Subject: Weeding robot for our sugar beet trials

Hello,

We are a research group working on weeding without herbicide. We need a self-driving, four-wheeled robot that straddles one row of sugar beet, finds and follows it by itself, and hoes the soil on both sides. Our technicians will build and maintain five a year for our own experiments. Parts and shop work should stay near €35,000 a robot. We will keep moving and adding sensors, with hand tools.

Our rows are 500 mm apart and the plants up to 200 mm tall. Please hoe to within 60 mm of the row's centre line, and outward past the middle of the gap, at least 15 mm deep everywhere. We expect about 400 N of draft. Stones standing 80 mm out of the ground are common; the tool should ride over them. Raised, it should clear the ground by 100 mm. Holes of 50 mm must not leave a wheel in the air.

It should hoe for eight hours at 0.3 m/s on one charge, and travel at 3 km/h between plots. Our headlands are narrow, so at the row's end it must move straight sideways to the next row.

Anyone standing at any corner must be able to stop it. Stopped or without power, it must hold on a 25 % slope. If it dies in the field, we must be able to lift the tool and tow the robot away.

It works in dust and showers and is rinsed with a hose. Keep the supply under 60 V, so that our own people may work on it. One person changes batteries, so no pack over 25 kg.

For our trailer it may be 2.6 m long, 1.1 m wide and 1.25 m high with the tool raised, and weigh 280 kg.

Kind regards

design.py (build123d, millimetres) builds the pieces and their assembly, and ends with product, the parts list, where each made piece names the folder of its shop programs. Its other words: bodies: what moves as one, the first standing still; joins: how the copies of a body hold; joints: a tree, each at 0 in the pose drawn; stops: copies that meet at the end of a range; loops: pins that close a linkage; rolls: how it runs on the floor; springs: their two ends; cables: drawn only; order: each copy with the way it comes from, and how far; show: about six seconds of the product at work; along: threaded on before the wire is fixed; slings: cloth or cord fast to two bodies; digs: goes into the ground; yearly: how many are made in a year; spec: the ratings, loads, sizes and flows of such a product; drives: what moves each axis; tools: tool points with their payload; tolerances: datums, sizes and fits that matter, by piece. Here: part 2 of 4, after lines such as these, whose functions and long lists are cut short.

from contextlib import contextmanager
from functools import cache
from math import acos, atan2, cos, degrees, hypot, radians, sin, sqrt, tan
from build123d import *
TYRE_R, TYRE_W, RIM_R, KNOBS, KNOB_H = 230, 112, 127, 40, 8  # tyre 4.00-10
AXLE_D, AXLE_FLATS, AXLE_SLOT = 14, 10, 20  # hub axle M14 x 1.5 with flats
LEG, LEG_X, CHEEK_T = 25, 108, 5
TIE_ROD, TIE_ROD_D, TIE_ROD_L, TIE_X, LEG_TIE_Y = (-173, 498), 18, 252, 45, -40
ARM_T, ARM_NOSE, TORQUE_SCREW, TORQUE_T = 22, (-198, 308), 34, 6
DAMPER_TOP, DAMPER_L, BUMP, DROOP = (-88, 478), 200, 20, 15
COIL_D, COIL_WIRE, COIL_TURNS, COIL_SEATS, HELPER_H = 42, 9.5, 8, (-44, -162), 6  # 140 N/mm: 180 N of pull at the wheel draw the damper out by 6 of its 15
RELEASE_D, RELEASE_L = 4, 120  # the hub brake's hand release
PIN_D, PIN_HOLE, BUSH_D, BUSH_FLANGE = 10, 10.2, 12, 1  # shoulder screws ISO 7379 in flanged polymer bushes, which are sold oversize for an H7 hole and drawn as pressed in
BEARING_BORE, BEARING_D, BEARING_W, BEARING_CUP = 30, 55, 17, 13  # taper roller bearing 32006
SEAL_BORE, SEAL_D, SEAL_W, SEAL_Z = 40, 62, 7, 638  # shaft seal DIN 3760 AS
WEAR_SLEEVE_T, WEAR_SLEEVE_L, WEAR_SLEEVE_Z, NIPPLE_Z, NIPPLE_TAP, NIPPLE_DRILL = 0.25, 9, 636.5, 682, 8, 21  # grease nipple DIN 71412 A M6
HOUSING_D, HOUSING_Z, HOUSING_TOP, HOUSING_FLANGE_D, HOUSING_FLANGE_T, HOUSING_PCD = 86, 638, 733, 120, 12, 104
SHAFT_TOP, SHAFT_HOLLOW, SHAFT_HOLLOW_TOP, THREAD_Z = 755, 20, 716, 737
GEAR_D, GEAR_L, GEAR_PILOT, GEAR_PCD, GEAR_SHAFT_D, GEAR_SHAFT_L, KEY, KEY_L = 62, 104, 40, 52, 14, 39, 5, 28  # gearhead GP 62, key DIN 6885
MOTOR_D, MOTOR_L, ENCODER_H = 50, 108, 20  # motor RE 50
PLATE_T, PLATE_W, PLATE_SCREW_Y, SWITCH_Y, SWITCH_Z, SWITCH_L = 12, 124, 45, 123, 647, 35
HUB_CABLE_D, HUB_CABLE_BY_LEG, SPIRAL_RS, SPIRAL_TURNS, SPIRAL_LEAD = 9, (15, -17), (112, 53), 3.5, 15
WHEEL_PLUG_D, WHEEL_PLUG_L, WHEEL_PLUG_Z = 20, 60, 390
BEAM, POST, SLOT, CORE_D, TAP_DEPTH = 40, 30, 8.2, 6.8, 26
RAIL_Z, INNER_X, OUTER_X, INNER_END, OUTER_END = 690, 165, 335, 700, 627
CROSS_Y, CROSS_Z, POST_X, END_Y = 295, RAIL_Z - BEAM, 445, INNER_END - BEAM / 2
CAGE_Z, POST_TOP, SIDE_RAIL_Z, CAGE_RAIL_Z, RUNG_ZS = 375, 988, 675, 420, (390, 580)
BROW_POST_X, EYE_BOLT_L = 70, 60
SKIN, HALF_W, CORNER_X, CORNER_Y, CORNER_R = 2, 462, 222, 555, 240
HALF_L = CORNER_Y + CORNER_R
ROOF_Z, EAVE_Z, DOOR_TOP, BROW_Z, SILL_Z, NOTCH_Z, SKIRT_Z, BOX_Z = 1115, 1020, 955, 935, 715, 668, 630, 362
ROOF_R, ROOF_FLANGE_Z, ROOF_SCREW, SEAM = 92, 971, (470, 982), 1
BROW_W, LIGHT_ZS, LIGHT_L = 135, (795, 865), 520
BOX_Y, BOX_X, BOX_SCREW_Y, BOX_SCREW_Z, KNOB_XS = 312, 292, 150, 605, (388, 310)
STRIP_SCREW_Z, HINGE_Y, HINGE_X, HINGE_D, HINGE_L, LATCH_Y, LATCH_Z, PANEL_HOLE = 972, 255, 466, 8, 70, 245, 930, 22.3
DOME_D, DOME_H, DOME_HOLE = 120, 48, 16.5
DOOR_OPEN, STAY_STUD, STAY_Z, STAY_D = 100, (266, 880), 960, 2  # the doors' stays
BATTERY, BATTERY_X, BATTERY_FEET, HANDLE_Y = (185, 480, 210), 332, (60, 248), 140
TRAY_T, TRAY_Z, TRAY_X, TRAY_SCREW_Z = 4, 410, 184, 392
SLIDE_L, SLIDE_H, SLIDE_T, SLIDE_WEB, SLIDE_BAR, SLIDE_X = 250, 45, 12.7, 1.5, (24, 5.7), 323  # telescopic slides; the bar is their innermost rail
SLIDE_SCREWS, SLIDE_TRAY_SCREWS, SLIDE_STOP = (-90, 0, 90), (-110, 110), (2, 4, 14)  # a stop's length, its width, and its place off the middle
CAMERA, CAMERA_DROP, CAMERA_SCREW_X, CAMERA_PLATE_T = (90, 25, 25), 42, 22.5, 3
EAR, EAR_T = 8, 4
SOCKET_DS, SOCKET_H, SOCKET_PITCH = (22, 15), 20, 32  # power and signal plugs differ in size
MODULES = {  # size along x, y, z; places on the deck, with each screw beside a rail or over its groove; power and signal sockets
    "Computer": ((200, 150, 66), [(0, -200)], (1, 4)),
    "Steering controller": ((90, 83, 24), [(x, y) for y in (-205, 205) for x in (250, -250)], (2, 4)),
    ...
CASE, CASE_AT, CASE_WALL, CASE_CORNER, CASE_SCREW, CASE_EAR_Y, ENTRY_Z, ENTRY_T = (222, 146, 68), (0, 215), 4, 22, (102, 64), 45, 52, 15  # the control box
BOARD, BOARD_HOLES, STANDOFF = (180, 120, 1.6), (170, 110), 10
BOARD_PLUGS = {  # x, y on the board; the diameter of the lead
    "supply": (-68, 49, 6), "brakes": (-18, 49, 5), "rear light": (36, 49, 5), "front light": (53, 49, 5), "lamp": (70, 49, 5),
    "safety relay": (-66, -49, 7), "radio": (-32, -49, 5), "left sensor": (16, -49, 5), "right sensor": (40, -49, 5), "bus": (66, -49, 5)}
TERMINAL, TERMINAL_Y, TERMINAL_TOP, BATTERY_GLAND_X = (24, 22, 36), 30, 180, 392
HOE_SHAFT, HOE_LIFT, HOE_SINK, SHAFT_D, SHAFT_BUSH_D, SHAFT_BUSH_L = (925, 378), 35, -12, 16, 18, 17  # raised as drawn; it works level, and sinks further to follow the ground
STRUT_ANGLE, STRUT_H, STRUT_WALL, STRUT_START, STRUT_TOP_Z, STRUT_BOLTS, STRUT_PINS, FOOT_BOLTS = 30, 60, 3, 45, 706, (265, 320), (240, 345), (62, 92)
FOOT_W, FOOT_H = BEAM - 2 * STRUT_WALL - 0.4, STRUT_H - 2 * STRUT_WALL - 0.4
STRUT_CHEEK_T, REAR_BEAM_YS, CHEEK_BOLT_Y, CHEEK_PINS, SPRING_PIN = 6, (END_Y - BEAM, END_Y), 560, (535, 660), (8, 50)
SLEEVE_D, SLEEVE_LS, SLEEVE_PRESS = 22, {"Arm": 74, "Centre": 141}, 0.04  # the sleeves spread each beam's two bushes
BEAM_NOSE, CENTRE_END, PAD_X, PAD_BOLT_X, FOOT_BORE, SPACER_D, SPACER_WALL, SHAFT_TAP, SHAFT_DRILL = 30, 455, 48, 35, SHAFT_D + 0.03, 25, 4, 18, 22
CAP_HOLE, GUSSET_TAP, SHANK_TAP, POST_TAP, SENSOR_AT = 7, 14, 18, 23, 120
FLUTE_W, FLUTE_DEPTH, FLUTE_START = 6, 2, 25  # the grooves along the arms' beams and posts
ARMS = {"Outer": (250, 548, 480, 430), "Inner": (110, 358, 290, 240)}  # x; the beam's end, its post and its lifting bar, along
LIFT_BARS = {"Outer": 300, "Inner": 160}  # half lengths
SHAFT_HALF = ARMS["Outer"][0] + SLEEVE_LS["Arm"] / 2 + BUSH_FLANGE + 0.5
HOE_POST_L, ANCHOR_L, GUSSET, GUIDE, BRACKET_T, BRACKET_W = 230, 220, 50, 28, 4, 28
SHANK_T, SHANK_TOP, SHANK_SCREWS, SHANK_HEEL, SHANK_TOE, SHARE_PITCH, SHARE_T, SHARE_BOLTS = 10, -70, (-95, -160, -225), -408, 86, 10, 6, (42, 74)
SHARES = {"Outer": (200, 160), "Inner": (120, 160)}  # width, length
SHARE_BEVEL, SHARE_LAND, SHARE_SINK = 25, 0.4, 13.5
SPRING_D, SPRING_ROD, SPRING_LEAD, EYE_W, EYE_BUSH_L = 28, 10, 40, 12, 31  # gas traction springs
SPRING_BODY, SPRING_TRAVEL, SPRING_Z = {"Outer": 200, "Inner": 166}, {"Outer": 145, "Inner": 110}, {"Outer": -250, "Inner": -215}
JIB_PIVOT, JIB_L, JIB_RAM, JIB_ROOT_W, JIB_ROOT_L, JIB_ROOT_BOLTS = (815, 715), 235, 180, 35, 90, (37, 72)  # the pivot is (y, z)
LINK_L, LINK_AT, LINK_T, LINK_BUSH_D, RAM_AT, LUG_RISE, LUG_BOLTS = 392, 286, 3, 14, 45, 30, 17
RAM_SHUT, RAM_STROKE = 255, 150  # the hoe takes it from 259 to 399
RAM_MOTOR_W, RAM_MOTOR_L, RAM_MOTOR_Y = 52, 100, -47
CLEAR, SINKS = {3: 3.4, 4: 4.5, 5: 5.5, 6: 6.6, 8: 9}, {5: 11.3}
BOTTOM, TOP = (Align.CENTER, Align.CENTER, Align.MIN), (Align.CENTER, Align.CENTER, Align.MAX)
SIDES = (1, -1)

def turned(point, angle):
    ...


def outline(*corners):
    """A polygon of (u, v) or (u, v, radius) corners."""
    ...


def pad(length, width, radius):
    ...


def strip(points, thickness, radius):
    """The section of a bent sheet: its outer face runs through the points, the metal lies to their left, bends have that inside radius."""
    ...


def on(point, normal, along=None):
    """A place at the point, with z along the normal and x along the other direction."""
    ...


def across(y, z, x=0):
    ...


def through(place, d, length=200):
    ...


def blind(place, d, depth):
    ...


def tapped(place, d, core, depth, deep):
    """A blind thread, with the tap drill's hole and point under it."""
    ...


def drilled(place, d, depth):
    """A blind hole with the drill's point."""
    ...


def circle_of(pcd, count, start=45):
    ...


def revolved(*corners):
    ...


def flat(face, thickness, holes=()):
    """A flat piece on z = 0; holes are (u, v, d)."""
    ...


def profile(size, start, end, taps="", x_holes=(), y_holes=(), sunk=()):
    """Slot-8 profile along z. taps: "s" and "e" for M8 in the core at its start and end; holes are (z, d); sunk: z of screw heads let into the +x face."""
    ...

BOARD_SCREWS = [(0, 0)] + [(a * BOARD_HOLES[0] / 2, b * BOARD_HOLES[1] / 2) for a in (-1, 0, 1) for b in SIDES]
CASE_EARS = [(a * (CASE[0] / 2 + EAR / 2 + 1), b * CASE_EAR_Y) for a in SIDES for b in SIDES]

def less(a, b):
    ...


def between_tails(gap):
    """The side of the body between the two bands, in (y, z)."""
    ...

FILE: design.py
def side_panel(low, high, pairs, single=()):
    """Cut from the side between the tails; drawn in (y, z) above its lower edge. Holes are (y, z, d)."""
    with BuildSketch() as panel:
        add(Pos(0, -low) * between_tails(2 * SEAM))
        Rectangle(2 * HALF_L, high - low, align=(Align.CENTER, Align.MIN), mode=Mode.INTERSECT)
    return flat(panel.sketch, SKIN, [(y, z - low, d) for y, z, d in (*pairs, *[(-y, *rest) for y, *rest in pairs], *single)])


def make_upper_strip():
    return side_panel(DOOR_TOP + SEAM, EAVE_Z, [(CROSS_Y, STRIP_SCREW_Z, CLEAR[5]), (*ROOF_SCREW, CLEAR[4])])


def make_door():
    return side_panel(SILL_Z + SEAM, DOOR_TOP - SEAM, [(LATCH_Y, LATCH_Z, PANEL_HOLE)], [(*STAY_STUD, 4)])


def make_lower_strip():
    return side_panel(SKIRT_Z, SILL_Z - SEAM, [(BOX_SCREW_Y, SIDE_RAIL_Z, CLEAR[5])])


def make_battery_cover():
    high = SKIRT_Z - 2 * SEAM - BOX_Z
    holes = [(s * y, z - BOX_Z, d) for s in SIDES for y, z, d in ((BOX_SCREW_Y, TRAY_SCREW_Z, CLEAR[4]), (CROSS_Y, BOX_SCREW_Z, CLEAR[5]))]
    return flat(outline((-BOX_Y, 0, 2), (BOX_Y, 0, 2), (BOX_Y, high, 2), (-BOX_Y, high, 2)), SKIN, holes)


def make_battery_end_cover():
    wide, high = HALF_W - SKIN - SEAM - BOX_X, SKIRT_Z - 2 * SEAM - BOX_Z
    return flat(outline((0, 0, 2), (wide, 0, 2), (wide, high, 2), (0, high, 2)), SKIN, [(x - BOX_X, z - BOX_Z, CLEAR[6]) for x, z in zip(KNOB_XS, RUNG_ZS)])


# ---------------------------------------------------------------- hoe and lift

def strut_point(s):
    return HOE_SHAFT[0] - s * sin(radians(STRUT_ANGLE)), HOE_SHAFT[1] + s * cos(radians(STRUT_ANGLE))


STRUT_L = (STRUT_TOP_Z - HOE_SHAFT[1]) / cos(radians(STRUT_ANGLE))


STRUT_HOLES = [(s, CLEAR[8]) for s in STRUT_BOLTS] + [(s, SPRING_PIN[0]) for s in STRUT_PINS]
PLUG_ENDS = STRUT_PINS[0] - 12, STRUT_PINS[1] + 12


def make_strut():
    """Along z from the hoe's shaft; its top is cut level."""
    with BuildPart() as strut:
        with BuildSketch(Plane.XY.offset(STRUT_START)):
            Rectangle(BEAM, STRUT_H)
            Rectangle(BEAM - 2 * STRUT_WALL, STRUT_H - 2 * STRUT_WALL, mode=Mode.SUBTRACT)
        extrude(amount=STRUT_L)
        split(bisect_by=Plane((0, 0, STRUT_L), z_dir=(0, sin(radians(STRUT_ANGLE)), cos(radians(STRUT_ANGLE)))), keep=Keep.BOTTOM)
        add([through(across(0, s), d) for s, d in STRUT_HOLES] + [through(across(0, s), CLEAR[6]) for s in FOOT_BOLTS], mode=Mode.SUBTRACT)
    return strut.part


def make_strut_foot():
    # Both feet go onto the hoe's shaft first, and are screwed into the struts last, so that the shaft lines them up
    h, eye, top = FOOT_H / 2, FOOT_W / 2, FOOT_BOLTS[1] + 14
    side = [(eye, -eye, eye - 3), (h, STRUT_START - 15), (h, top - 3), (h - 3, top)]
    return flat(outline(*side, *[(-u, *rest) for u, *rest in side[::-1]]), FOOT_W, [(0, 0, FOOT_BORE)] + [(0, s, CLEAR[6]) for s in FOOT_BOLTS])


def make_strut_plug():
    # Fills the strut's top, so that its bolts and pins bear in solid metal
    middle = sum(PLUG_ENDS) / 2
    return flat(pad(FOOT_H, PLUG_ENDS[1] - PLUG_ENDS[0], 4), FOOT_W, [(0, s - middle, d) for s, d in STRUT_HOLES])


def make_strut_cheek():
    """In (y, z) about the rearmost beam's screw. One lies on each side of rail and strut; two spring pins at each end carry the draft's moment, the bolts clamp."""
    def face(s, way):
        return tuple(Vector(strut_point(s)) + Vector(turned((way * (STRUT_H / 2 - 1), 0), STRUT_ANGLE)))[:2]
    origin, tail, low = (END_Y, RAIL_Z), CHEEK_PINS[0] - 12, RAIL_Z - BEAM / 2 + 2
    top = face(STRUT_L - (STRUT_H / 2 - 1) * tan(radians(STRUT_ANGLE)), 1)
    corners = [(tail, low, 4), (REAR_BEAM_YS[0], low, 30), (*face(300, -1), 30), (*face(PLUG_ENDS[0] - 4, -1), 4), (*face(PLUG_ENDS[0] - 4, 1), 4), (*top, 4), (tail, STRUT_TOP_Z, 4)]
    holes = [((y, RAIL_Z), CLEAR[8]) for y in (CHEEK_BOLT_Y, *REAR_BEAM_YS)] + [((y, RAIL_Z), SPRING_PIN[0]) for y in CHEEK_PINS] + [(strut_point(s), d) for s, d in STRUT_HOLES]
    return flat(outline(*[(*less(c, origin), c[2]) for c in corners]), STRUT_CHEEK_T, [(*less(p, origin), d) for p, d in holes])


def make_hoe_shaft():
    with BuildPart() as shaft:
        Cylinder(SHAFT_D / 2, 2 * SHAFT_HALF)  # ground bar h9
        chamfer(shaft.edges().filter_by(GeomType.CIRCLE), 1)
        add([tapped(on((0, 0, s * SHAFT_HALF), (0, 0, s)), 8, 6.8, SHAFT_TAP, SHAFT_DRILL) for s in SIDES], mode=Mode.SUBTRACT)
    return shaft.part


SPACER_X = INNER_X + FOOT_W / 2 + 0.3


def make_middle_spacer():
    """On the hoe's shaft, between a foot and an outer arm."""
    length = ARMS["Outer"][0] - SLEEVE_LS["Arm"] / 2 - BUSH_FLANGE - 0.3 - SPACER_X
    return flat(Circle(SPACER_D / 2), length, [(0, 0, SPACER_D - 2 * SPACER_WALL)])


def sleeve(kind):
    """Along z about the beam's middle; it is pressed in up to its shoulder, and takes a bush in each end."""
    end, seat, tube, bush, bore = SLEEVE_LS[kind] / 2, (SLEEVE_D + SLEEVE_PRESS) / 2, SPACER_D / 2, SHAFT_BUSH_D / 2, SPACER_D / 2 - SPACER_WALL
    inside = [(bush + 0.5, end), (bush, end - 0.5), (bush, end - SHAFT_BUSH_L), (bore, end - SHAFT_BUSH_L)]
    return revolved((seat - 0.5, -end), (seat, 0.5 - end), (seat, POST / 2), (tube, POST / 2), (tube, end), *inside, *[(r, -z) for r, z in inside[::-1]])


def make_arm_sleeve():
    return sleeve("Arm")


def make_centre_sleeve():
    return sleeve("Centre")


CENTRE_HOLES = [(0, SLEEVE_D), (LINK_AT, LINK_BUSH_D)] + [(RAM_AT + s * LUG_BOLTS, CLEAR[6]) for s in SIDES]


def make_centre_beam():
    # Along x from the hoe's shaft. A released arm's spring twists it with 120 N m, so it is solid, and each lifting bar is bolted to two lugs in place of angle brackets
    h, rests = POST / 2, sorted(arm[3] for arm in ARMS.values())
    side = [(-BEAM_NOSE, h), *[corner for x in rests for corner in ((x - h, h, 8), (x - h, PAD_X, 6), (x + h, PAD_X, 6), (x + h, h, 8))], (CENTRE_END, h)]
    with BuildPart() as beam:
        add(flat(outline(*side, *[(x, -y, *rest) for x, y, *rest in side[::-1]]), POST, [(x, s * PAD_BOLT_X, CLEAR[8]) for s in SIDES for x in rests]))
        add([through(on((x, 0, h), (0, 1, 0)), d) for x, d in CENTRE_HOLES] + [drilled(across(0, h, CENTRE_END), CORE_D, CAP_HOLE)], mode=Mode.SUBTRACT)
    return beam.part


def solid_bar(start, end, cutters):
    with BuildPart() as bar:
        with Locations((0, 0, start)):
            Box(POST, POST, end - start, align=BOTTOM)
        add(cutters, mode=Mode.SUBTRACT)
    return bar.part


BEAM_FLUTES, POST_FLUTES = ((1, 0), (0, 1), (0, -1)), ((1, 0), (-1, 0), (0, -1))  # the faces that are grooved, by their normals


def flutes(normals, start, end):
    """Shallow grooves along a solid bar; their round ends are centred on those two places."""
    faces = [on((x * POST / 2, y * POST / 2, (start + end) / 2), (x, y, 0), (0, 0, 1)) for x, y in normals]
    return [face * Pos(0, 0, -FLUTE_DEPTH) * flat(SlotCenterToCenter(end - start, FLUTE_W), FLUTE_DEPTH) for face in faces]


def beam_threads(kind):
    """In a beam's underside, for the gusset and for the ground sensor: along, diameter, core, depth."""
    return [(ARMS[kind][2] + POST / 2 + GUSSET - 10, 6, 5, GUSSET_TAP)] + [(SENSOR_AT, 8, 6.8, SHAFT_TAP + 1)] * (kind == "Outer")


def hoe_beam(kind):
    # Along z from the hoe's shaft; x is up. Grooved solid bar in place of slotted profile, which a side push on the share would twist 27 times as far
    _, end, post, rest = ARMS[kind]
    cutters = [through(on((0, 0, z), (0, 1, 0)), d) for z, d in ((0, SLEEVE_D), (rest - SPRING_LEAD, CLEAR[8]))] + [through(across(0, post), CLEAR[8])] + flutes(BEAM_FLUTES, FLUTE_START, end + FLUTE_W)
    cutters += [tapped(on((-POST / 2, 0, z), (-1, 0, 0)), d, core, depth, depth + 4) for z, d, core, depth in beam_threads(kind)]
    return solid_bar(-BEAM_NOSE, end, cutters + [drilled(on((0, 0, z), (0, 0, way)), CORE_D, CAP_HOLE) for z, way in ((-BEAM_NOSE, -1), (end, 1))])


def make_outer_beam():
    return hoe_beam("Outer")


def make_inner_beam():
    return hoe_beam("Inner")


def lifting_bar(kind):
    posts = [s * ARMS[kind][0] for s in SIDES]
    return profile(POST, -LIFT_BARS[kind], LIFT_BARS[kind], x_holes=[(x, CLEAR[8]) for x in (-PAD_BOLT_X, PAD_BOLT_X, *posts)], sunk=posts)


def make_outer_lifting_bar():
    return lifting_bar("Outer")


def make_inner_lifting_bar():
    return lifting_bar("Inner")


POST_THREADS = [10 - GUSSET] + [z + POST / 2 for z in SHANK_SCREWS]  # in its back, for the gusset and the shank


def make_hoe_post():
    # Grooved solid bar in place of slotted profile, which would yield when a stone stops the share with the wheels' whole thrust
    cutters = [tapped(on((0, POST / 2, z), (0, 1, 0)), 6, 5, SHANK_TAP, SHANK_TAP + 4) for z in POST_THREADS] + [tapped(Location(), 8, 6.8, POST_TAP, POST_TAP + 4)]
    return solid_bar(-HOE_POST_L, 0, cutters + flutes(POST_FLUTES, -HOE_POST_L - FLUTE_W, FLUTE_W))


def make_anchor_post():
    return profile(POST, -ANCHOR_L, 0, "e", x_holes=[(z + 1.5 * POST, CLEAR[8]) for z in SPRING_Z.values()])


SHANK_TIP = (SHANK_T - SHANK_TOE * cos(radians(SHARE_PITCH)), SHANK_HEEL - SHANK_TOE * sin(radians(SHARE_PITCH)))
SOLE = Pos(0, SHANK_T, SHANK_HEEL) * Rot(SHARE_PITCH, 0, 0)  # under the shank's heel, -y toward its toe


def make_shank():
    """y = 0 lies against the post, z = 0 is the beam's middle. Its steel yields at 1200 MPa: it springs back from the wheels' peak thrust, which gives 930."""
    with BuildPart() as shank:
        extrude(Plane.YZ * strip([SHANK_TIP, (SHANK_T, SHANK_HEEL), (SHANK_T, SHANK_TOP)], SHANK_T, 3 * SHANK_T), amount=POST / 2, both=True)
        add([through(on((0, 0, z), (0, 1, 0)), CLEAR[6], 30) for z in SHANK_SCREWS] + [through(SOLE * Pos(0, -s), CLEAR[6], 30) for s in SHARE_BOLTS], mode=Mode.SUBTRACT)
    return shank.part


def share_edge(kind):
    """The duckfoot's cutting edge, from one wing round the point to the other; y = 0 is the shank's heel."""
    wide, long = SHARES[kind]
    return [(-wide / 2, 10), (0, 10 - long), (wide / 2, 10)]


def share(kind):
    left, point, right = share_edge(kind)
    with BuildPart() as blade:
        add(flat(outline(left, point, right, (right[0] - 22, right[1] + 14, 3), (0, -22, 20), (left[0] + 22, left[1] + 14, 3)), SHARE_T))
        for a, b in ((left, point), (point, right)):
            way = Vector(less(b, a)).normalized()
            split(bisect_by=Plane((*a, SHARE_LAND), z_dir=Vector(way.Y, -way.X, 1 / tan(radians(SHARE_BEVEL)))), keep=Keep.BOTTOM)
        with Locations(*[on((0, -s, 0), (0, 0, -1)) for s in SHARE_BOLTS]):
            CounterSinkHole(CLEAR[6] / 2, SHARE_SINK / 2, counter_sink_angle=90)
    return blade.part


def make_outer_share():
    return share("Outer")


def make_inner_share():
    return share("Inner")


def spring_ends(kind):
    """A release spring's eyes: on the anchor post, on the beam. (along, above)"""
    return (ARMS[kind][3], SPRING_Z[kind]), (ARMS[kind][3] - SPRING_LEAD, 0)


SPRING_L = {kind: hypot(SPRING_LEAD, SPRING_Z[kind]) for kind in ARMS}


def release_angle(kind):
    """How far an arm has risen when its spring is at the end of its stroke."""
    anchor, arm = (hypot(*eye) for eye in spring_ends(kind))
    at_shaft = lambda side: degrees(acos((anchor ** 2 + arm ** 2 - side ** 2) / (2 * anchor * arm)))
    return round(at_shaft(SPRING_L[kind] + SPRING_TRAVEL[kind]) - at_shaft(SPRING_L[kind]), 2)


def make_jib_root():
    with BuildPart() as root:
        Box(JIB_ROOT_W, JIB_ROOT_W, JIB_ROOT_L, align=BOTTOM)
        add([tapped(on((0, 0, 0), (0, 0, -1)), 8, 6.8, SHAFT_TAP + 3, SHAFT_DRILL + 3)] + [through(on((0, 0, s), (0, 1, 0)), CLEAR[6]) for s in JIB_ROOT_BOLTS], mode=Mode.SUBTRACT)
    return root.part


def make_jib_cheek():
    """In (y, z) about the jib's pivot."""
    bolts = [less((INNER_END + s, RAIL_Z), JIB_PIVOT) for s in JIB_ROOT_BOLTS]
    y, z = bolts[0]
    return flat(outline((y - 12, z - 14, 4), (-8, z - 14, 10), (15, -10, 10), (15, 15, 13), (-16, 15, 8), (-32, z + 16, 8), (y - 12, z + 16, 4)), CHEEK_T, [(0, 0, PIN_HOLE)] + [(*p, CLEAR[6]) for p in bolts])


def make_jib():
    holes = [(0, LINK_BUSH_D), (JIB_L, LINK_BUSH_D)] + [(JIB_RAM + s * LUG_BOLTS, CLEAR[6]) for s in SIDES]
    return solid_bar(-POST / 2, JIB_L + POST / 2, [through(on((0, 0, z), (0, 1, 0)), d) for z, d in holes])


def make_ram_lug():
    x = LUG_BOLTS + 11
    return flat(outline((-x, -13, 4), (x, -13, 4), (x, 13, 8), (9, LUG_RISE + 13, 11), (-9, LUG_RISE + 13, 11), (-x, 13, 8)), CHEEK_T, [(0, LUG_RISE, PIN_HOLE)] + [(s * LUG_BOLTS, 0, CLEAR[6]) for s in SIDES])


def make_lift_link():
    """A channel along z whose ears straddle the centre beam and the jib; its back lies toward +y."""
    x, back, ear = POST / 2 + BUSH_FLANGE + 0.5 + LINK_T, 22, 44
    side = outline((-12, -13, 11), (12, -13, 11), (12, ear), (back + 1, ear), (back + 1, LINK_L - ear), (12, LINK_L - ear), (12, LINK_L + 13, 11), (-12, LINK_L + 13, 11))
    with BuildPart() as link:
        extrude(Pos(0, 0, -20) * strip([(x, -20), (x, back), (-x, back), (-x, -20)], LINK_T, LINK_T), amount=LINK_L + 40, dir=(0, 0, 1))
        extrude(Plane.YZ * side, amount=POST, both=True, mode=Mode.INTERSECT)
        add([through(across(0, z), PIN_HOLE) for z in (0, LINK_L)], mode=Mode.SUBTRACT)
    return link.part


def make_control_board():
    # Real-time controller on the CAN bus: switches brakes and lights, reads the ground sensors, and has the watchdog relay of the stop loop
    return flat(pad(*BOARD[:2], 3), BOARD[2], [(*p, 3.2) for p in BOARD_SCREWS])


# ---------------------------------------------------------------- bought parts

def hexagon(flats, height, bore=0):
    with BuildPart() as nut:
        with BuildSketch():
            RegularPolygon(flats / 2, 6, major_radius=False)
            if bore:
                Circle(bore / 2, mode=Mode.SUBTRACT)
        extrude(amount=height)
    return nut.part


def screw(kind, d, length):
    """A standard screw: z = 0 is the face that bears, the shank points to -z."""
    r, key = d / 2, {3: 2, 4: 2.5, 5: 3, 6: 4, 8: 5}.get(d, 2)
    shank = [(0, -length), (r - 0.5, -length), (r, 0.5 - length)]
    if kind == "ISO4762":
        head, top, key = {3: 2.75, 5: 4.25, 6: 5, 8: 6.5}[d], d, key + 1 - 0.5 * (d == 3)
        corners = [(r, 0), (head, 0), (head, 0.9 * d), (head - 0.1 * d, d), (0, d)]
    elif kind == "ISO7380":
        head, top = {4: 3.8, 5: 4.75, 6: 5.25, 8: 7}[d], 0.55 * d
        corners = [(r, 0), (head, 0), (head, 0.15 * top), (0.8 * head, 0.65 * top), (0.45 * head, top), (0, top)]
    elif kind == "ISO10642":
        top, corners = 0, [(r, -0.62 * d), (1.12 * d, 0), (0, 0)]
    else:
        top, shank = 2.9, [(0, -length), (0.35, -length), (r, 2.8 - length)]
        corners = [(r, 0), (3.3, 0), (3.3, 1.7), (2.25, top), (0, top)]
    with BuildPart() as part:
        add(revolved(*shank, *corners))
        add(Pos(0, 0, top - 0.35 * d) * hexagon(key, d), mode=Mode.SUBTRACT)
    return part.part


def lock_nut(d):
    flats, high, collar = {4: (7, 3.2, 5), 6: (10, 5.2, 7), 8: (13, 6.8, 9.2)}[d]
    with BuildPart() as nut:
        add(hexagon(flats, high))
        Cylinder(0.46 * flats, collar, align=BOTTOM)
        Hole(d / 2)
    return nut.part


def ring(bore, outside, height):
    return revolved((bore / 2, 0), (outside / 2, 0), (outside / 2, height), (bore / 2, height))


def cable_gland(thread, bore, flats):
    """It closes in two halves round a finished lead, whose plug passes the hole. Its entry thread points to -z."""
    r, cap = bore / 2, flats / 2 - 1
    with BuildPart() as gland:
        add(revolved((r, -12), (thread / 2, -12), (thread / 2, 0), (cap, 0), (cap, 14), (cap - 2, 16), (r, 16)))
        add(hexagon(flats, 6, bore))
    return gland.part


def make_sill_collar():
    # A V-ring, stretched over the steering housing, whose lip shuts the gap in the sill
    r = HOUSING_D / 2
    return revolved((r - 0.3, 3.5), (r + 2, 3.5), (r + 5.5, -0.3), (r + 6.5, 0.6), (r + 3.5, 4.5), (r + 6, 4.5), (r + 5, 9), (r - 0.3, 9))


def make_eye_bolt():
    # Holds a brow post down through the frame's end beam, and takes a tow rope or a lashing strap; its ring lies along the robot
    with BuildPart() as bolt:
        add(revolved((0, -EYE_BOLT_L), (3.5, -EYE_BOLT_L), (4, 0.5 - EYE_BOLT_L), (4, 0), (10, 0), (10, 3), (5, 7), (0, 7)))
        with Locations(across(0, 19)):
            Torus(14, 4)
    return bolt.part


def make_spring_pin():
    """Drawn as driven in; its slot faces -y."""
    d, length = SPRING_PIN
    with BuildPart() as pin:
        Cylinder(d / 2, length, align=TOP)
        chamfer(pin.edges().filter_by(GeomType.CIRCLE), 1.8, 0.75)
        Hole(d / 2 - 1.5)
        Box(1, d, length, align=(Align.CENTER, Align.MAX, Align.MAX), mode=Mode.SUBTRACT)
    return pin.part


def hammer_nut(size, d):
    """Its shoulders lie on z = 0, under the groove's lips; the groove runs along x."""
    long, wide, thick, bevel, neck = (16, 7.8, 4.2, 1.8, 1.6) if size == POST else (19, 7.8, 5, 2.5, 2.2)
    with BuildPart() as nut:
        extrude(Plane.YZ * outline((-long / 2, 0), (-long / 2, bevel - thick), (bevel - long / 2, -thick), (long / 2 - bevel, -thick), (long / 2, bevel - thick), (long / 2, 0)), amount=wide / 2, both=True)
        for length, amount, mode in ((long, -thick, Mode.INTERSECT), (wide, neck, Mode.ADD)):
            u, v = wide / 2, length / 2
            extrude(outline((u, v, 3.5), (-u, v), (-u, -v, 3.5), (u, -v)), amount=amount, dir=(0, 0, 1), mode=mode)
        Hole(d / 2)
    return nut.part


def shoulder_screw(length):
    with BuildPart() as pin:
        r = PIN_D / 2 - 0.02
        add(revolved((0, -length - 13), (3.4, -length - 13), (4, -length - 12.4), (4, -length), (r, -length), (r, 0), (8, 0), (8, 6.4), (7.4, 7), (0, 7)))
        add(Pos(0, 0, 3) * hexagon(5, 5), mode=Mode.SUBTRACT)
    return pin.part


def flanged_bush(bore, outside, length):
    r, flange = bore / 2 + 0.03, outside / 2 + 3
    return revolved((r, BUSH_FLANGE - length), (outside / 2 - 0.4, BUSH_FLANGE - length), (outside / 2, BUSH_FLANGE + 0.8 - length), (outside / 2, 0), (flange, 0), (flange, BUSH_FLANGE), (r, BUSH_FLANGE))


def make_bearing_cup():
    return revolved((22.1, 0), (BEARING_D / 2, 0, 1), (BEARING_D / 2, BEARING_CUP), (25.8, BEARING_CUP))


def make_bearing_cone():
    # Inner ring, with rollers and cage as one ring
    return revolved((BEARING_BORE / 2, 0), (18, 0), (18, 1.5), (22.48, 1.5), (25.76, BEARING_CUP), (25.76, 14.5), (21.5, 14.5), (21.5, BEARING_W), (BEARING_BORE / 2, BEARING_W, 1))


def make_shaft_seal():
    """Its dust lip and its sprung lip are drawn as they sit on the wear sleeve."""
    lip, r = SEAL_BORE / 2 + WEAR_SLEEVE_T, SEAL_D / 2
    return revolved((lip, 0.4), (lip + 0.4, 0), (r, 0), (r, SEAL_W - 0.6), (r - 0.6, SEAL_W), (r - 2, SEAL_W), (r - 2, 2), (lip + 3, 2), (lip + 3, 6), (lip + 1, 6), (lip, 5), (lip + 1.5, 2))


def make_wear_sleeve():
    # The seal's track: hard, ground and stainless, and renewed with the seal. It is driven on by its flange
    bore, track = SEAL_BORE / 2 - 0.02, SEAL_BORE / 2 + WEAR_SLEEVE_T
    return revolved((bore, 0), (bore + 3.5, 0), (bore + 3.5, WEAR_SLEEVE_T), (track, WEAR_SLEEVE_T), (track, WEAR_SLEEVE_L), (bore, WEAR_SLEEVE_L))


def make_grease_nipple():
    with BuildPart() as nipple:
        add(revolved((0, -5.5), (2.4, -5.5), (3, -4.9), (3, 3), (2.45, 4.4), (2.45, 5.8), (3.25, 6.8), (3.25, 7.9), (1.6, 10.5), (0, 10.5)))
        add(hexagon(7, 3))
    return nipple.part


def make_shaft_plug():
    # Shuts the hollow steering shaft, whose keyway would let dirt past the seal; its wall is squeezed a fifth
    r = SHAFT_HOLLOW / 2
    return revolved((0, 0), (r - 1.2, 0), (r - 1.2, -8), (r - 0.2, -8), (r + 0.3, -7), (r + 0.3, -1), (r - 0.2, 0), (r + 2, 0), (r + 2, 2), (0, 2))


def make_shaft_nut():
    # It sets the bearings' preload: drawn up until the shaft takes 1 N m to turn, and locked there
    with BuildPart() as nut:
        add(revolved((BEARING_BORE / 2, 0), (19, 0), (22.5, 2), (22.5, 7), (BEARING_BORE / 2, 7)))
        with PolarLocations(22.5, 4):
            Box(4, 5, 20, mode=Mode.SUBTRACT)
    return nut.part


def make_gearhead():
    with BuildPart() as case:
        add(revolved((9, -3), (GEAR_PILOT / 2, -3), (GEAR_PILOT / 2, 0), (GEAR_D / 2, 0), (GEAR_D / 2, GEAR_L - 1), (GEAR_D / 2 - 1, GEAR_L), (0, GEAR_L), (0, 25), (20.5, 25), (20.5, 18), (8.55, 18), (8.55, -2)))
        add([blind(on((x, y, 0), (0, 0, -1)), 5, 12) for x, y in circle_of(GEAR_PCD, 4)], mode=Mode.SUBTRACT)
    return case.part


KEY_Z = 3 - GEAR_SHAFT_L + KEY_L / 2


def make_key():
    with BuildPart() as key:
        with BuildSketch(Plane.YZ.offset(GEAR_SHAFT_D / 2 - 3)):
            SlotOverall(KEY_L, KEY, rotation=90)
        extrude(amount=KEY)
    return key.part


def make_gearhead_shaft():
    r = GEAR_SHAFT_D / 2
    with BuildPart() as shaft:
        add(revolved((0, -GEAR_SHAFT_L), (r - 0.5, -GEAR_SHAFT_L), (r, 0.5 - GEAR_SHAFT_L), (r, -4), (8.5, -4), (8.5, 18.05), (20, 18.05), (20, 24.95), (0, 24.95)))  # with the last planet carrier
        add(Pos(0, 0, KEY_Z) * make_key(), mode=Mode.SUBTRACT)
    return shaft.part


def make_steering_motor():
    return revolved((0, 0), (MOTOR_D / 2, 0), (MOTOR_D / 2, MOTOR_L, 2), (0, MOTOR_L))


def make_steering_encoder():
    return flat(outline((-15, -26, 2), (15, -26, 2), (15, 15, 14), (-15, 15, 14)), ENCODER_H)


def make_zero_switch():
    return revolved((0, 0), (5.2, 0), (5.2, 3), (6, 3), (6, SWITCH_L), (4, SWITCH_L), (4, SWITCH_L + 6), (0, SWITCH_L + 6))


HUB_SEAT, HUB_BRAKE_Z = LEG_X - ARM_T / 2, 8
AXLE_END = HUB_SEAT + ARM_T + TORQUE_T + 15


def make_hub_stator():
    # Axle and stator along z, the flats looking along x. Windings, planet gears and both bearings lie within it
    axle = [(0, AXLE_END), (AXLE_D / 2 - 1, AXLE_END), (AXLE_D / 2, AXLE_END - 1), (AXLE_D / 2, HUB_SEAT), (12.5, HUB_SEAT)]
    with BuildPart() as stator:
        add(revolved(*axle, (12.5, HUB_BRAKE_Z), (88, HUB_BRAKE_Z), (88, -30), (12.5, -30), *[(r, -z) for r, z in axle[::-1]]))
        with Locations(*[(a * (AXLE_FLATS / 2 + 5), 0, b * (HUB_SEAT + 25)) for a in SIDES for b in SIDES]):
            Box(10, 20, 50, mode=Mode.SUBTRACT)
        add(blind(Pos(0, 0, AXLE_END), RELEASE_D + 0.05, RELEASE_L + 4), mode=Mode.SUBTRACT)
    return stator.part


def make_brake_release():
    # Runs down the hollow axle. Screwed out with a 7 mm spanner, it draws the brake's armature off its disc, so that a dead robot can be pushed or towed
    with BuildPart() as rod:
        add([hexagon(7, 3), blind(Location(), RELEASE_D, RELEASE_L)])
    return rod.part


def make_hub_brake():
    # On the stator's face. Springs close it on the motor's rotor, ahead of the gears; its coil holds it open
    return revolved((12.5, HUB_BRAKE_Z), (52, HUB_BRAKE_Z), (52, 28), (50, 30), (12.5, 30))


def make_hub_rotor():
    """Shell, side covers and 10-inch rim."""
    side = [(89, 31), (12.55, 31), (12.55, 56), (28, 56), (34, 50), (62, 48), (64, 51), (70, 51), (72, 47), (96, 44), (98, 47), (108, 47), (108, 22), (RIM_R - 6, 22), (RIM_R - 6, 40), (RIM_R + 12, 44), (RIM_R + 12, 38), (RIM_R, 36)]
    with BuildPart() as rotor:
        add(revolved(*side, *[(r, -z) for r, z in side[::-1]]))
        with Locations(*[(x, y, 0) for x, y in circle_of(206, 9, 0)]):
            Cylinder(3.5, 100)  # the cover screws
    return rotor.part


def make_tyre():
    half, crown = TYRE_W / 2 - 3, 66  # the carcass, and the radius across its tread
    centre = TYRE_R - KNOB_H - crown
    shoulder = (centre + sqrt(crown ** 2 - (half - 2) ** 2), half - 2)
    with BuildPart() as tyre:
        with BuildSketch(Plane.XZ):
            with BuildLine():
                ThreePointArc(shoulder, (TYRE_R - KNOB_H, 0), (shoulder[0], -shoulder[1]))
                for s in SIDES:
                    ThreePointArc((shoulder[0], s * shoulder[1]), (172, s * (half - 1)), (RIM_R + 12, s * 38))
                Polyline((RIM_R + 12, 38), (RIM_R, 36), (RIM_R, -36), (RIM_R + 12, -38))
            make_face()
            with Locations((RIM_R + 46, 0)):
                Ellipse(42, half - 7, mode=Mode.SUBTRACT)  # the air
                Rectangle(50, 50, align=(Align.MAX, Align.CENTER), mode=Mode.SUBTRACT)
        revolve(axis=Axis.Z)
        rows = [(0, 0), (22, 0.5), (-22, 0.5), (44, 0), (-44, 0)]  # lean across the tread, stagger
        with Locations(*[Rot(0, 0, 360 * (k + stagger) / KNOBS) * Pos(centre, 0, 0) * Rot(0, lean, 0) * Pos(crown + KNOB_H - 0.35, 0, 0) for lean, stagger in rows for k in range(KNOBS)]):
            Box(KNOB_H + 3, 25, 20, align=(Align.MAX, Align.CENTER, Align.CENTER))
    return tyre.part


def make_axle_nut():
    with BuildPart() as nut:
        add(hexagon(21, 12))
        Cylinder(14, 2.5, align=BOTTOM)
        Hole(AXLE_D / 2)
    return nut.part


DAMPER_GLAND, DAMPER_PISTON = -118, -94


def make_damper_body():
    """Hangs along -z from its eye, whose pin lies along x."""
    seat, top = COIL_SEATS[0] + HELPER_H, DAMPER_PISTON + 8 + BUMP + 3
    with BuildPart() as body:
        add(revolved((0, -8), (9, -8), (9, -20), (15, -24), (15, seat + 7), (26, seat + 7), (26, seat), (14, seat), (14, DAMPER_GLAND), (5.05, DAMPER_GLAND), (5.05, DAMPER_PISTON - DROOP), (11, DAMPER_PISTON - DROOP), (11, top), (0, top)))
        add(through(across(0, 0), 24, LEG - 0.6))
        add(blind(on((0, 22, -21), (0, 1, 0)), 14, 16))  # the damping adjuster
        add(through(across(0, 0), PIN_D + 0.05), mode=Mode.SUBTRACT)
    return body.part


def make_damper_rod():
    seat, stop = COIL_SEATS[1], DAMPER_GLAND - BUMP
    with BuildPart() as rod:
        add(revolved((0, DAMPER_PISTON + 8), (10.95, DAMPER_PISTON + 8), (10.95, DAMPER_PISTON), (5, DAMPER_PISTON), (5, stop), (13, stop), (15, seat), (26, seat), (26, seat - 5), (0, seat - 5)))
        extrude(Plane.YZ * outline((-12, seat - 4), (-12, -DAMPER_L - 12, 11), (12, -DAMPER_L - 12, 11), (12, seat - 4)), amount=LEG / 2 + CHEEK_T, both=True)
        with Locations((0, 0, 24 - DAMPER_L)):
            Box(ARM_T + 2 * BUSH_FLANGE + 0.6, 30, 40, align=TOP, mode=Mode.SUBTRACT)
        add(through(across(0, -DAMPER_L), PIN_D + 0.05), mode=Mode.SUBTRACT)
    return rod.part

def make_damper_spring():
    high = COIL_SEATS[0] - COIL_SEATS[1]
    pitch = (high - COIL_WIRE) / COIL_TURNS
    with BuildPart() as spring:
        with BuildLine():
            path = Helix(pitch, high - COIL_WIRE, COIL_D / 2, center=(0, 0, COIL_WIRE / 2))
        with BuildSketch(Plane(path @ 0, z_dir=path % 0)):
            Circle(COIL_WIRE / 2)
        sweep(is_frenet=True)
    return spring.part


def make_damper_helper():
    # A soft coil of flat wire, shut solid by 60 N; it opens by 15 when the wheel hangs, and keeps the main spring seated. Drawn shut, as a ring
    return ring(COIL_D - COIL_WIRE, COIL_D + COIL_WIRE, HELPER_H)


RAM_NECK, RAM_CAP_Z, RAM_CAP_H, RAM_EYE_W = 160, RAM_SHUT - 32, 10, POST - 2 * BUSH_FLANGE - 0.4


def make_ram_housing():
    """The lift actuator, along z from its lower eye; the motor lies toward -y."""
    top = RAM_NECK
    with BuildPart() as housing:
        add(through(across(0, 0), 26, RAM_EYE_W))
        with Locations((0, 0, 8)):
            Box(22, 22, 24, align=BOTTOM)
        extrude(Pos(0, RAM_MOTOR_Y / 2, 28) * pad(RAM_MOTOR_W, RAM_MOTOR_W - RAM_MOTOR_Y, 12), amount=34)
        with BuildSketch(Plane.XY.offset(62)):
            RectangleRounded(40, 40, 8)
        extrude(amount=top - 62)
        add([blind(Pos(0, 0, top), 20.1, top - 36), through(across(0, 0), BUSH_D)], mode=Mode.SUBTRACT)
    return housing.part


def make_ram_tube():
    return flat(pad(38, 38, 8), RAM_CAP_Z - RAM_NECK, [(0, 0, 20.1)])


def make_ram_cap():
    """Closes the tube, and holds the rod's guide and wiper."""
    with BuildPart() as end:
        add(flat(pad(39, 39, 8), RAM_CAP_H, [(0, 0, 20.1)]))
        chamfer(end.faces().sort_by(Axis.Z)[-1].outer_wire().edges(), 3)
    return end.part


def make_ram_motor():
    # A hex key or a cordless driver in the socket at its end winds the shares out of the soil without power
    with BuildPart() as motor:
        add(flat(pad(RAM_MOTOR_W, RAM_MOTOR_W, 12), RAM_MOTOR_L))
        add(Pos(0, 0, RAM_MOTOR_L - 8) * hexagon(6, 8), mode=Mode.SUBTRACT)
    return motor.part


def make_ram_rod():
    """Drawn fully in."""
    with BuildPart() as rod:
        add(blind(Pos(0, 0, RAM_SHUT - 7), 20, RAM_SHUT - 43))
        add(through(across(0, RAM_SHUT), 24, RAM_EYE_W))
        add(through(across(0, RAM_SHUT), BUSH_D), mode=Mode.SUBTRACT)
    return rod.part


def angle_bracket(size):
    """Die-cast, with two webs: one leg along +y on z = 0, the other along +z on y = 0."""
    with BuildPart() as bracket:
        extrude(Plane.YZ * outline((0, 0), (size, 0), (size, BRACKET_T), (BRACKET_T, size), (0, size)), amount=BRACKET_W / 2, both=True)
        with Locations((0, BRACKET_T, BRACKET_T)):
            Box(BRACKET_W - 7, size, size, align=(Align.CENTER, Align.MIN, Align.MIN), mode=Mode.SUBTRACT)
        add([through(Pos(0, size - 10), CLEAR[6], 20), through(on((0, 0, size - 10), (0, 1, 0)), CLEAR[6], 20)], mode=Mode.SUBTRACT)
    return bracket.part


def make_end_cap():
    with BuildPart() as cap:
        add(flat(pad(POST, POST, 2), 3))
        Cylinder(CORE_D / 2 + 0.04, 6, align=TOP)  # ribbed
    return cap.part


def spring_eye(z, neck):
    """An eye of a release spring, whose pin lies along x, and its neck."""
    with BuildPart() as eye:
        add([through(across(0, z), 20, EYE_W), blind(on((0, 0, z), (0, 0, -neck)), SPRING_ROD, abs(neck))])
        add(through(across(0, z), 12.05), mode=Mode.SUBTRACT)
    return eye.part


def spring_tube(kind):
    """Along z from its lower eye. The gas pulls the rod in; the end of the stroke is the arm's upper stop."""
    r, gland, top = SPRING_D / 2, SPRING_ROD / 2 + 0.05, SPRING_BODY[kind]
    with BuildPart() as tube:
        add(revolved((0, 18), (r, 18, 4), (r, top, 2), (gland, top), (gland, top - 8), (r - 2, top - 8), (r - 2, 24), (0, 24)))
        add(spring_eye(0, 20))
    return tube.part


def spring_rod(kind):
    piston = SPRING_BODY[kind] - 8 - SPRING_TRAVEL[kind]  # its top, while the arm lies on its bar
    with BuildPart() as rod:
        add([blind(Pos(0, 0, piston), SPRING_D - 4.1, 8), spring_eye(SPRING_L[kind], piston - 4 - SPRING_L[kind])])
    return rod.part


def make_release_spring_tube():
    return spring_tube("Inner")


def make_release_spring_rod():
    return spring_rod("Inner")


def make_long_release_spring_tube():
    return spring_tube("Outer")


def make_long_release_spring_rod():
    return spring_rod("Outer")


def make_release_spring_bush():
    # The eye turns on it; the bolt clamps it. Sleeve and its two spacer collars as one
    side = [(4.1, EYE_BUSH_L / 2), (8, EYE_BUSH_L / 2), (8, EYE_W / 2 + 0.2), (6, EYE_W / 2 + 0.2)]
    return revolved(*side, *[(r, -z) for r, z in side[::-1]])


def make_cover_knob():
    with BuildPart() as knob:
        add(revolved((0, -8), (3, -8), (3, 0), (8, 0), (8, 6), (16, 8), (16, 18, 3), (0, 18)))
        with PolarLocations(18, 8):
            Cylinder(4, 40, mode=Mode.SUBTRACT)
    return knob.part


def make_stop_button():
    # Head, latch and contact block as one
    return revolved((0, -48), (10, -48), (10, -20), (11, -20), (11, 0), (15, 0), (15, 4), (17, 4), (17, 13, 5), (0, 13))


def make_dome():
    # The radio antenna
    with BuildPart() as dome:
        with BuildSketch(Plane.XZ):
            with BuildLine():
                RadiusArc((DOME_D / 2, 0), (0, DOME_H), -(DOME_D ** 2 / 4 + DOME_H ** 2) / (2 * DOME_H))
                Polyline((0, DOME_H), (0, -14), (8, -14), (8, 0), (DOME_D / 2, 0))
            make_face()
        revolve(axis=Axis.Z)
    return dome.part


def make_hinge_base():
    """Half of a weld-on hinge, along y; its flat lies on the panel at -x, below the axis."""
    with BuildPart() as half:
        extrude(Plane.XZ * outline((HALF_W - HINGE_X, -7), (0, -HINGE_D / 2), (0, -1.5), (HALF_W - HINGE_X, -1.5)), amount=HINGE_L / 2)
        add(blind(on((0, 0, 0), (0, 1, 0)), HINGE_D - 0.4, HINGE_L / 2))
        add([blind(on((0, 0, 0), (0, -1, 0)), 4, HINGE_L / 2), blind(on((0, HINGE_L / 2 - 2, 0), (0, -1, 0)), 5.5, 2)])  # the pin, and its head
    return half.part


def make_hinge_leaf():
    with BuildPart() as half:
        extrude(Plane.XZ.offset(-0.1) * outline((HALF_W - HINGE_X, 7), (0, HINGE_D / 2), (0, 1.5), (HALF_W - HINGE_X, 1.5)), amount=HINGE_L / 2, dir=(0, 1, 0))
        add(blind(on((0, 0.1, 0), (0, -1, 0)), HINGE_D - 0.4, HINGE_L / 2))
        add([through(on((0, 0, 0), (0, 1, 0)), 4.1), blind(on((0, HINGE_L / 2 - 2.2, 0), (0, -1, 0)), 5.7, 5)], mode=Mode.SUBTRACT)
    return half.part


def make_latch_body():
    return revolved((5.05, -18), (11, -18), (11, 0), (14, 0), (13, 4), (5.05, 4))


def make_latch_wing():
    with BuildPart() as wing:
        add(revolved((2.5, -18.1), (5, -18.1), (5, 4.1), (9, 4.1), (8, 24), (0, 24), (0, -6), (2.5, -6)))
        extrude(Plane.YZ * outline((-8, 12), (8, 12), (24, 20, 3), (24, 32, 5), (-24, 32, 5), (-24, 20, 3)), amount=4, both=True)
    return wing.part


def make_latch_cam():
    # Cranked, so that its tip lies behind the upper strip; x is up. It sits on a square of the wing's stem, drawn as a round hole
    tip = -SKIN - 0.3
    with BuildPart() as cam:
        extrude(Plane.XZ * outline((-9, -18.1), (16, -18.1), (21, tip), (33, tip), (33, tip - 3), (23.5, tip - 3), (18.5, -21.1), (-9, -21.1)), amount=9, both=True)
        Hole(CLEAR[5] / 2)
    return cam.part


STAY_EYE = 2.4


def make_door_stay():
    # A cord with two eyes, from a stud in the door to the corner post. It hangs slack as drawn, and is taut at DOOR_OPEN
    low, high = Vector(HALF_W - SKIN - STAY_EYE / 2, *STAY_STUD), Vector(POST_X, CROSS_Y - POST / 2 - STAY_EYE / 2, STAY_Z)
    u, v = turned((low.X - HINGE_X, low.Z - SILL_Z), -DOOR_OPEN)
    length, r = (Vector(HINGE_X + u, low.Y, SILL_Z + v) - high).length, hypot(high.X - low.X, high.Y - low.Y) / 2
    z = (low.Z + high.Z + radians(180) * r - length) / 2
    with BuildPart() as stay:
        with BuildLine():
            Line((low.X, low.Y, low.Z - 3.5), (low.X, low.Y, z))
            ThreePointArc((low.X, low.Y, z), ((low.X + high.X) / 2, (low.Y + high.Y) / 2, z - r), (high.X, high.Y, z))
            Line((high.X, high.Y, z), (high.X, high.Y, high.Z - 3.5))
        with BuildSketch(Plane((low.X, low.Y, low.Z - 3.5))):
            Circle(STAY_D / 2)
        sweep()
        add([on(at, normal) * Pos(0, 0, -STAY_EYE / 2) * ring(CLEAR[d], 11, STAY_EYE) for at, normal, d in ((low, (1, 0, 0), 4), (high, (0, 1, 0), 5))])
    return stay.part


def make_clinch_stud():
    return revolved((0, 0), (2, 0), (2, 11.5), (1.5, 12), (0, 12))


SLIDE_HEADS, SLIDE_BAR_Z = SLIDE_WEB + 3.1, SLIDE_T - SLIDE_BAR[1]  # the heights of the middle rail's back and of the inner rail's


def slide_stops(x, z, height, length=SLIDE_STOP[0]):
    """A pair of blocks that reach from x toward the slide's back."""
    return [Pos(x - length / 2, s * SLIDE_STOP[2], z) * flat(outline(*[(a * length / 2, b * SLIDE_STOP[1] / 2) for a, b in ((-1, -1), (1, -1), (1, 1), (-1, 1))]), height) for s in SIDES]


def make_slide_outer_rail():
    # Its back lies on z = 0, and it opens toward +x. Each rail stops the next after half the slide's length, where the drawer locks and bears the battery clear of the body
    half, lip = SLIDE_H / 2, SLIDE_T - 1.5
    with BuildPart() as rail:
        extrude(Plane.YZ * strip([(-half, lip), (-half, 0), (half, 0), (half, lip)], SLIDE_WEB, 1), amount=SLIDE_L / 2, both=True)
        add(slide_stops(SLIDE_L / 2, SLIDE_WEB, SLIDE_HEADS - SLIDE_WEB - 0.2))
        add([through(Pos(x, 0), CLEAR[5]) for x in SLIDE_SCREWS], mode=Mode.SUBTRACT)
    return rail.part


def make_slide_middle_rail():
    # With its balls and their cages as one
    stop = SLIDE_STOP[0]
    with BuildPart() as rail:
        with Locations((0, 0, SLIDE_HEADS)):
            Box(SLIDE_L, SLIDE_H - 2 * SLIDE_WEB - 0.1, SLIDE_T - SLIDE_HEADS - 1, align=BOTTOM)
        with Locations((0, 0, SLIDE_HEADS + SLIDE_WEB)):
            Box(SLIDE_L, SLIDE_BAR[0] + 0.1, SLIDE_T, align=BOTTOM, mode=Mode.SUBTRACT)
        add(slide_stops(-stop, SLIDE_WEB + 0.2, SLIDE_HEADS - SLIDE_WEB - 0.2))
        add(slide_stops(SLIDE_L / 2 - stop, SLIDE_BAR_Z, SLIDE_T, SLIDE_L / 2 + stop) + [through(Pos(x, 0), 11) for x in SLIDE_SCREWS], mode=Mode.SUBTRACT)
    return rail.part


def make_slide_inner_rail():
    # The lever at its front frees the lock, in and out. Rail and lever as one
    with BuildPart() as rail:
        with Locations((0, 0, SLIDE_BAR_Z)):
            Box(SLIDE_L, *SLIDE_BAR, align=BOTTOM)
        with Locations((SLIDE_L / 2, 0, SLIDE_BAR_Z)):
            Box(9, 14, 4, align=(Align.MIN, Align.CENTER, Align.MIN))
        add(slide_stops(-SLIDE_STOP[0], SLIDE_BAR_Z + 0.2, 4))
        add([through(Pos(x, 0), 11) for x in SLIDE_SCREWS] + [through(Pos(x, 0), 5) for x in SLIDE_TRAY_SCREWS], mode=Mode.SUBTRACT)
    return rail.part


def make_battery():
    with BuildPart() as pack:
        add(flat(pad(*BATTERY[:2], 10), BATTERY[2]))
        add(flat(pad(2 * BATTERY_FEET[0] + 30, 2 * BATTERY_FEET[1] + 16, 5), EAR_T, [(a * BATTERY_FEET[0], b * BATTERY_FEET[1], CLEAR[6]) for a in SIDES for b in SIDES]))
        with Locations(*[((BATTERY[0] + TERMINAL[0]) / 2, s * TERMINAL_Y, TERMINAL_TOP) for s in SIDES]):
            Box(*TERMINAL, align=TOP)  # keyed, shrouded angle plugs, right behind the battery cover
        face, middle = BATTERY[0] / 2, BATTERY[2] / 2
        bow = strip([(face, middle - 60), (face + 32, middle - 60), (face + 32, middle + 60), (face, middle + 60)], 8, 6)
        for s in SIDES:
            extrude(Plane.XZ.offset(s * HANDLE_Y) * bow, amount=10, both=True)  # the handles
    return pack.part


def sockets(name):
    """On a unit's top, in rows from its -y edge: (x, y, diameter)."""
    (length, width, _), _, counts = MODULES[name]
    sizes = [d for d, count in zip(SOCKET_DS, counts) for _ in range(count)]
    row = min(len(sizes), (length + 10) // SOCKET_PITCH)
    return [((k % row - (row - 1) / 2) * SOCKET_PITCH, k // row * SOCKET_PITCH + 18 - width / 2, d) for k, d in enumerate(sizes)]


def module(name, fins=0):
    """A sealed unit with two ears, and keyed round plugs or capped studs on its top."""
    length, width, height = MODULES[name][0]
    with BuildPart() as unit:
        add(flat(pad(length, width, 3), height))
        add(flat(pad(length + 2 * EAR + 4, 20, 3), EAR_T, [(s * (length / 2 + EAR / 2 + 1), 0, CLEAR[4]) for s in SIDES]))
        add([blind(Pos(x, y, height + SOCKET_H), d, SOCKET_H) for x, y, d in sockets(name)])
        if fins:
            with Locations((0, sockets(name)[-1][1] + SOCKET_PITCH / 2, height)), GridLocations(length / (fins + 1), 1, fins, 1):
                Box(length / (fins + 1) / 2, width, 7, align=(Align.CENTER, Align.MIN, Align.MAX), mode=Mode.SUBTRACT)
    return unit.part


def make_fuse_block():
    length, width, height = MODULES["Fuse block"][0]
    with BuildPart() as block:
        add([module("Fuse block"), Pos(0, width / 2 - 22, height) * flat(pad(length - 10, 36, 4), 14)])  # the fuses lie under this lid
    return block.part


def case_room(grow):
    """The inside of the control box, which passes within the lid's screws."""
    x, y, cut = CASE[0] / 2 - CASE_WALL + grow, CASE[1] / 2 - CASE_WALL + grow, CASE_CORNER + 0.6 * grow
    half = [(x, cut - y, 4 + grow), (x, y - cut, 4 + grow), (x - cut, y, 4 + grow), (cut - x, y, 4 + grow)]
    return outline(*half, *[(-u, -v, r) for u, v, r in half])


CASE_SCREWS = [(a * CASE_SCREW[0], b * CASE_SCREW[1]) for a in SIDES for b in SIDES]


def make_control_box():
    # Keeps water and dust off the control board. A split entry frame on each long wall grips every lead; a membrane vents it
    length, width, height = CASE
    with BuildPart() as box:
        add(flat(pad(length, width, 8), height))
        for s in SIDES:
            add(flat(Pos(0, s * CASE_EAR_Y) * pad(length + 2 * EAR + 4, 20, 3), EAR_T, [(x, y, CLEAR[4]) for x, y in CASE_EARS]))
        with Locations((0, 0, ENTRY_Z)):
            Box(BOARD[0], width + 2 * ENTRY_T, 26)
        add(blind(across(0, height / 2, length / 2 + 7), 17, 7))
        extrude(Pos(0, 0, CASE_WALL) * case_room(0), amount=height, mode=Mode.SUBTRACT)
        add([Pos(x, y, CASE_WALL) * ring(3, 8, STANDOFF) for x, y in BOARD_SCREWS])
        add([blind(Pos(x, y, height), 4, 12) for x, y in CASE_SCREWS], mode=Mode.SUBTRACT)
        add([blind(on((x, 0, ENTRY_Z), (0, -y, 0)), d + 0.1, width) for x, y, d in BOARD_PLUGS.values()], mode=Mode.SUBTRACT)
    return box.part


def gasket_line(half):
    with BuildSketch() as line:
        add(case_room(CASE_WALL / 2 + half))
        add(case_room(CASE_WALL / 2 - half), mode=Mode.SUBTRACT)
    return line.sketch


def make_control_box_lid():
    with BuildPart() as lid:
        add(flat(pad(*CASE[:2], 8), CASE_WALL, [(x, y, CLEAR[4]) for x, y in CASE_SCREWS]))
        extrude(gasket_line(1.3), amount=1.6, mode=Mode.SUBTRACT)
    return lid.part


def make_lid_gasket():
    """Drawn free; the box's rim squeezes it a fifth."""
    return flat(gasket_line(1), 2)


def make_main_switch():
    # It is turned by hand through the left door. Case and handle as one
    with BuildPart() as switch:
        add(module("Main switch"))
        with Locations((0, 33, MODULES["Main switch"][0][2])):
            Cylinder(22, 8, align=BOTTOM)
            Box(12, 44, 26, align=BOTTOM)
    return switch.part


def make_safety_relay():
    # Latches every stop. Its reset button is pressed through the left door, beside the main switch
    with BuildPart() as relay:
        add(module("Safety relay"))
        with Locations((0, 46, MODULES["Safety relay"][0][2])):
            Cylinder(14, 8, align=BOTTOM)
            Cylinder(10, 12, align=BOTTOM)
    return relay.part


def make_charge_socket():
    # Takes the plug of a separate 58 V charger through the right door; the plug opens the stop loop
    with BuildPart() as inlet:
        add(module("Charge socket"))
        with Locations((0, 34, MODULES["Charge socket"][0][2])):
            Cylinder(18, 14, align=BOTTOM)
    return inlet.part


def make_camera():
    """Looks along +z; its back lies on z = 0."""
    with BuildPart() as camera:
        with BuildSketch():
            SlotOverall(*CAMERA[:2])
        extrude(amount=CAMERA[2])
        add([blind(Pos(x, 0, CAMERA[2]), d, 1) for x, d in ((-30, 10), (-12, 8), (6, 10), (28, 13))], mode=Mode.SUBTRACT)
        add([blind(on((s * CAMERA_SCREW_X, 0, 0), (0, 0, -1)), 4, 7) for s in SIDES], mode=Mode.SUBTRACT)
    return camera.part


def make_light_bar():
    with BuildPart() as bar:
        add(flat(pad(LIGHT_L, 40, 3), SKIN, [(s * BROW_POST_X, 0, CLEAR[5]) for s in SIDES]))
        with GridLocations(1, 27, 1, 2):
            Box(LIGHT_L - 10, 10, 6, align=BOTTOM)
    return bar.part


def make_ground_sensor():
    # Looks straight down from an outer beam into the bare wheel track, just ahead of the share; the lift holds the depth by it
    return revolved((0, -16), (4, -16), (4, 0), (12, 0), (12, 36, 3), (0, 36))


def make_ground_lamp():
    # Lights the soil under the camera that looks down
    return revolved((0, -16), (4, -16), (4, 0), (17, 0), (17, 36, 3), (0, 36))


def make_wheel_plug():
    # The hub motor's own lead ends here, so that a wheel comes off alone. Plug and socket as one
    r, half = WHEEL_PLUG_D / 2, WHEEL_PLUG_L / 2
    side = [(0, half), (6, half), (r, half - 8)]
    return revolved(*side, *[(u, -z) for u, z in side[::-1]])


def cable_tie(bundle, head):
    """Drawn tight round that section."""
    with BuildPart() as tie:
        with BuildSketch():
            offset(bundle, 1.2)
            add(bundle, mode=Mode.SUBTRACT)
        extrude(amount=2.4, both=True)
        with Locations(head):
            Box(5.5, 6, 7.5)
    return tie.part


def make_rod_tie():
    """Round the tie rod and the hub cable, which lies toward +x."""
    r, cable = TIE_ROD_D / 2, HUB_CABLE_D / 2
    slant = degrees(acos((r - cable) / (r + cable)))
    (a, b), (c, d) = turned((r, 0), slant), turned((cable, 0), slant)
    with BuildSketch() as bundle:
        Circle(r)
        add(outline((a, b), (a, -b), (r + cable + c, -d), (r + cable + c, d)))
        with Locations((r + cable, 0)):
            Circle(cable)
    return cable_tie(bundle.face(), (0, -r - 3.4))


def make_leg_tie():
    """Round the fork leg and the hub cable, which lies under its corner."""
    h, (x, y) = LEG / 2, HUB_CABLE_BY_LEG
    return cable_tie(outline((-h, -h), (x + 6.4, y - 7, HUB_CABLE_D / 2), (h, h), (-h, h)), (-h - 3.2, 0))


def make_plug_tie():
    """Round the fork leg and the wheel plug, which lies toward +x."""
    h, r = LEG / 2, WHEEL_PLUG_D / 2
    u, v = turned((r, 0), 180 - 2 * degrees(atan2(h, r)))
    with BuildSketch() as bundle:
        add(outline((-h, -h), (h, -h), (h + r + u, -v), (h + r + u, v), (h, h), (-h, h)))
        with Locations((h + r, 0)):
            Circle(r)
    return cable_tie(bundle.face(), (-h - 3.2, 0))


def make_clinch_nut():
    return revolved((2, -0.9), (2.7, -0.9), (2.7, 0), (3.95, 0), (3.95, 2), (2, 2))


# ---------------------------------------------------------------- where each copy goes, in the order of assembly

PLACES, BODIES, JOINS, ORDER = {}, {"frame": []}, [], []
JOINTS, STOPS, LOOPS, SPRINGS, DRIVES, WHEELS, CABLES, SLINGS = [], [], [], [], [], [], [], []
BENCH = [ORDER]  # the steps being written: the robot's, or those of a group that is built aside
UP, DOWN = (0, 0, 1), (0, 0, -1)
HERE, HALF_TURN = Location(), Rot(0, 0, 180)


def spot(place, *point):
    return [round(v, 3) for v in (place * Pos(*point or (0, 0, 0))).position]


def way(place, direction=UP):
    return [round(v, 5) + 0.0 for v in (place * Pos(direction)).position - place.position]


def copy(piece, place, body="frame"):
    PLACES.setdefault(piece, []).append(place)
    BODIES.setdefault(body, []).append(name := f"{piece}-{len(PLACES[piece])}")
    return name


def step(copies, direction, travel, **more):
    BENCH[-1].append({"put": copies, "from": list(direction), "travel": travel, **more} if BENCH[-1] else {"put": copies})


def put(piece, place, body="frame", direction=None, travel=120):
    """Places a copy and brings it in from that direction, or along its own z."""
    name, direction, last = copy(piece, place, body), list(direction or way(place)), BENCH[-1][-1] if BENCH[-1] else {}
    if last.get("from") == direction and "turn" not in last and last["put"][0].rpartition("-")[0] == piece and last["travel"] == travel:
        last["put"].append(name)
    else:
        step([name], direction, travel)
    return name
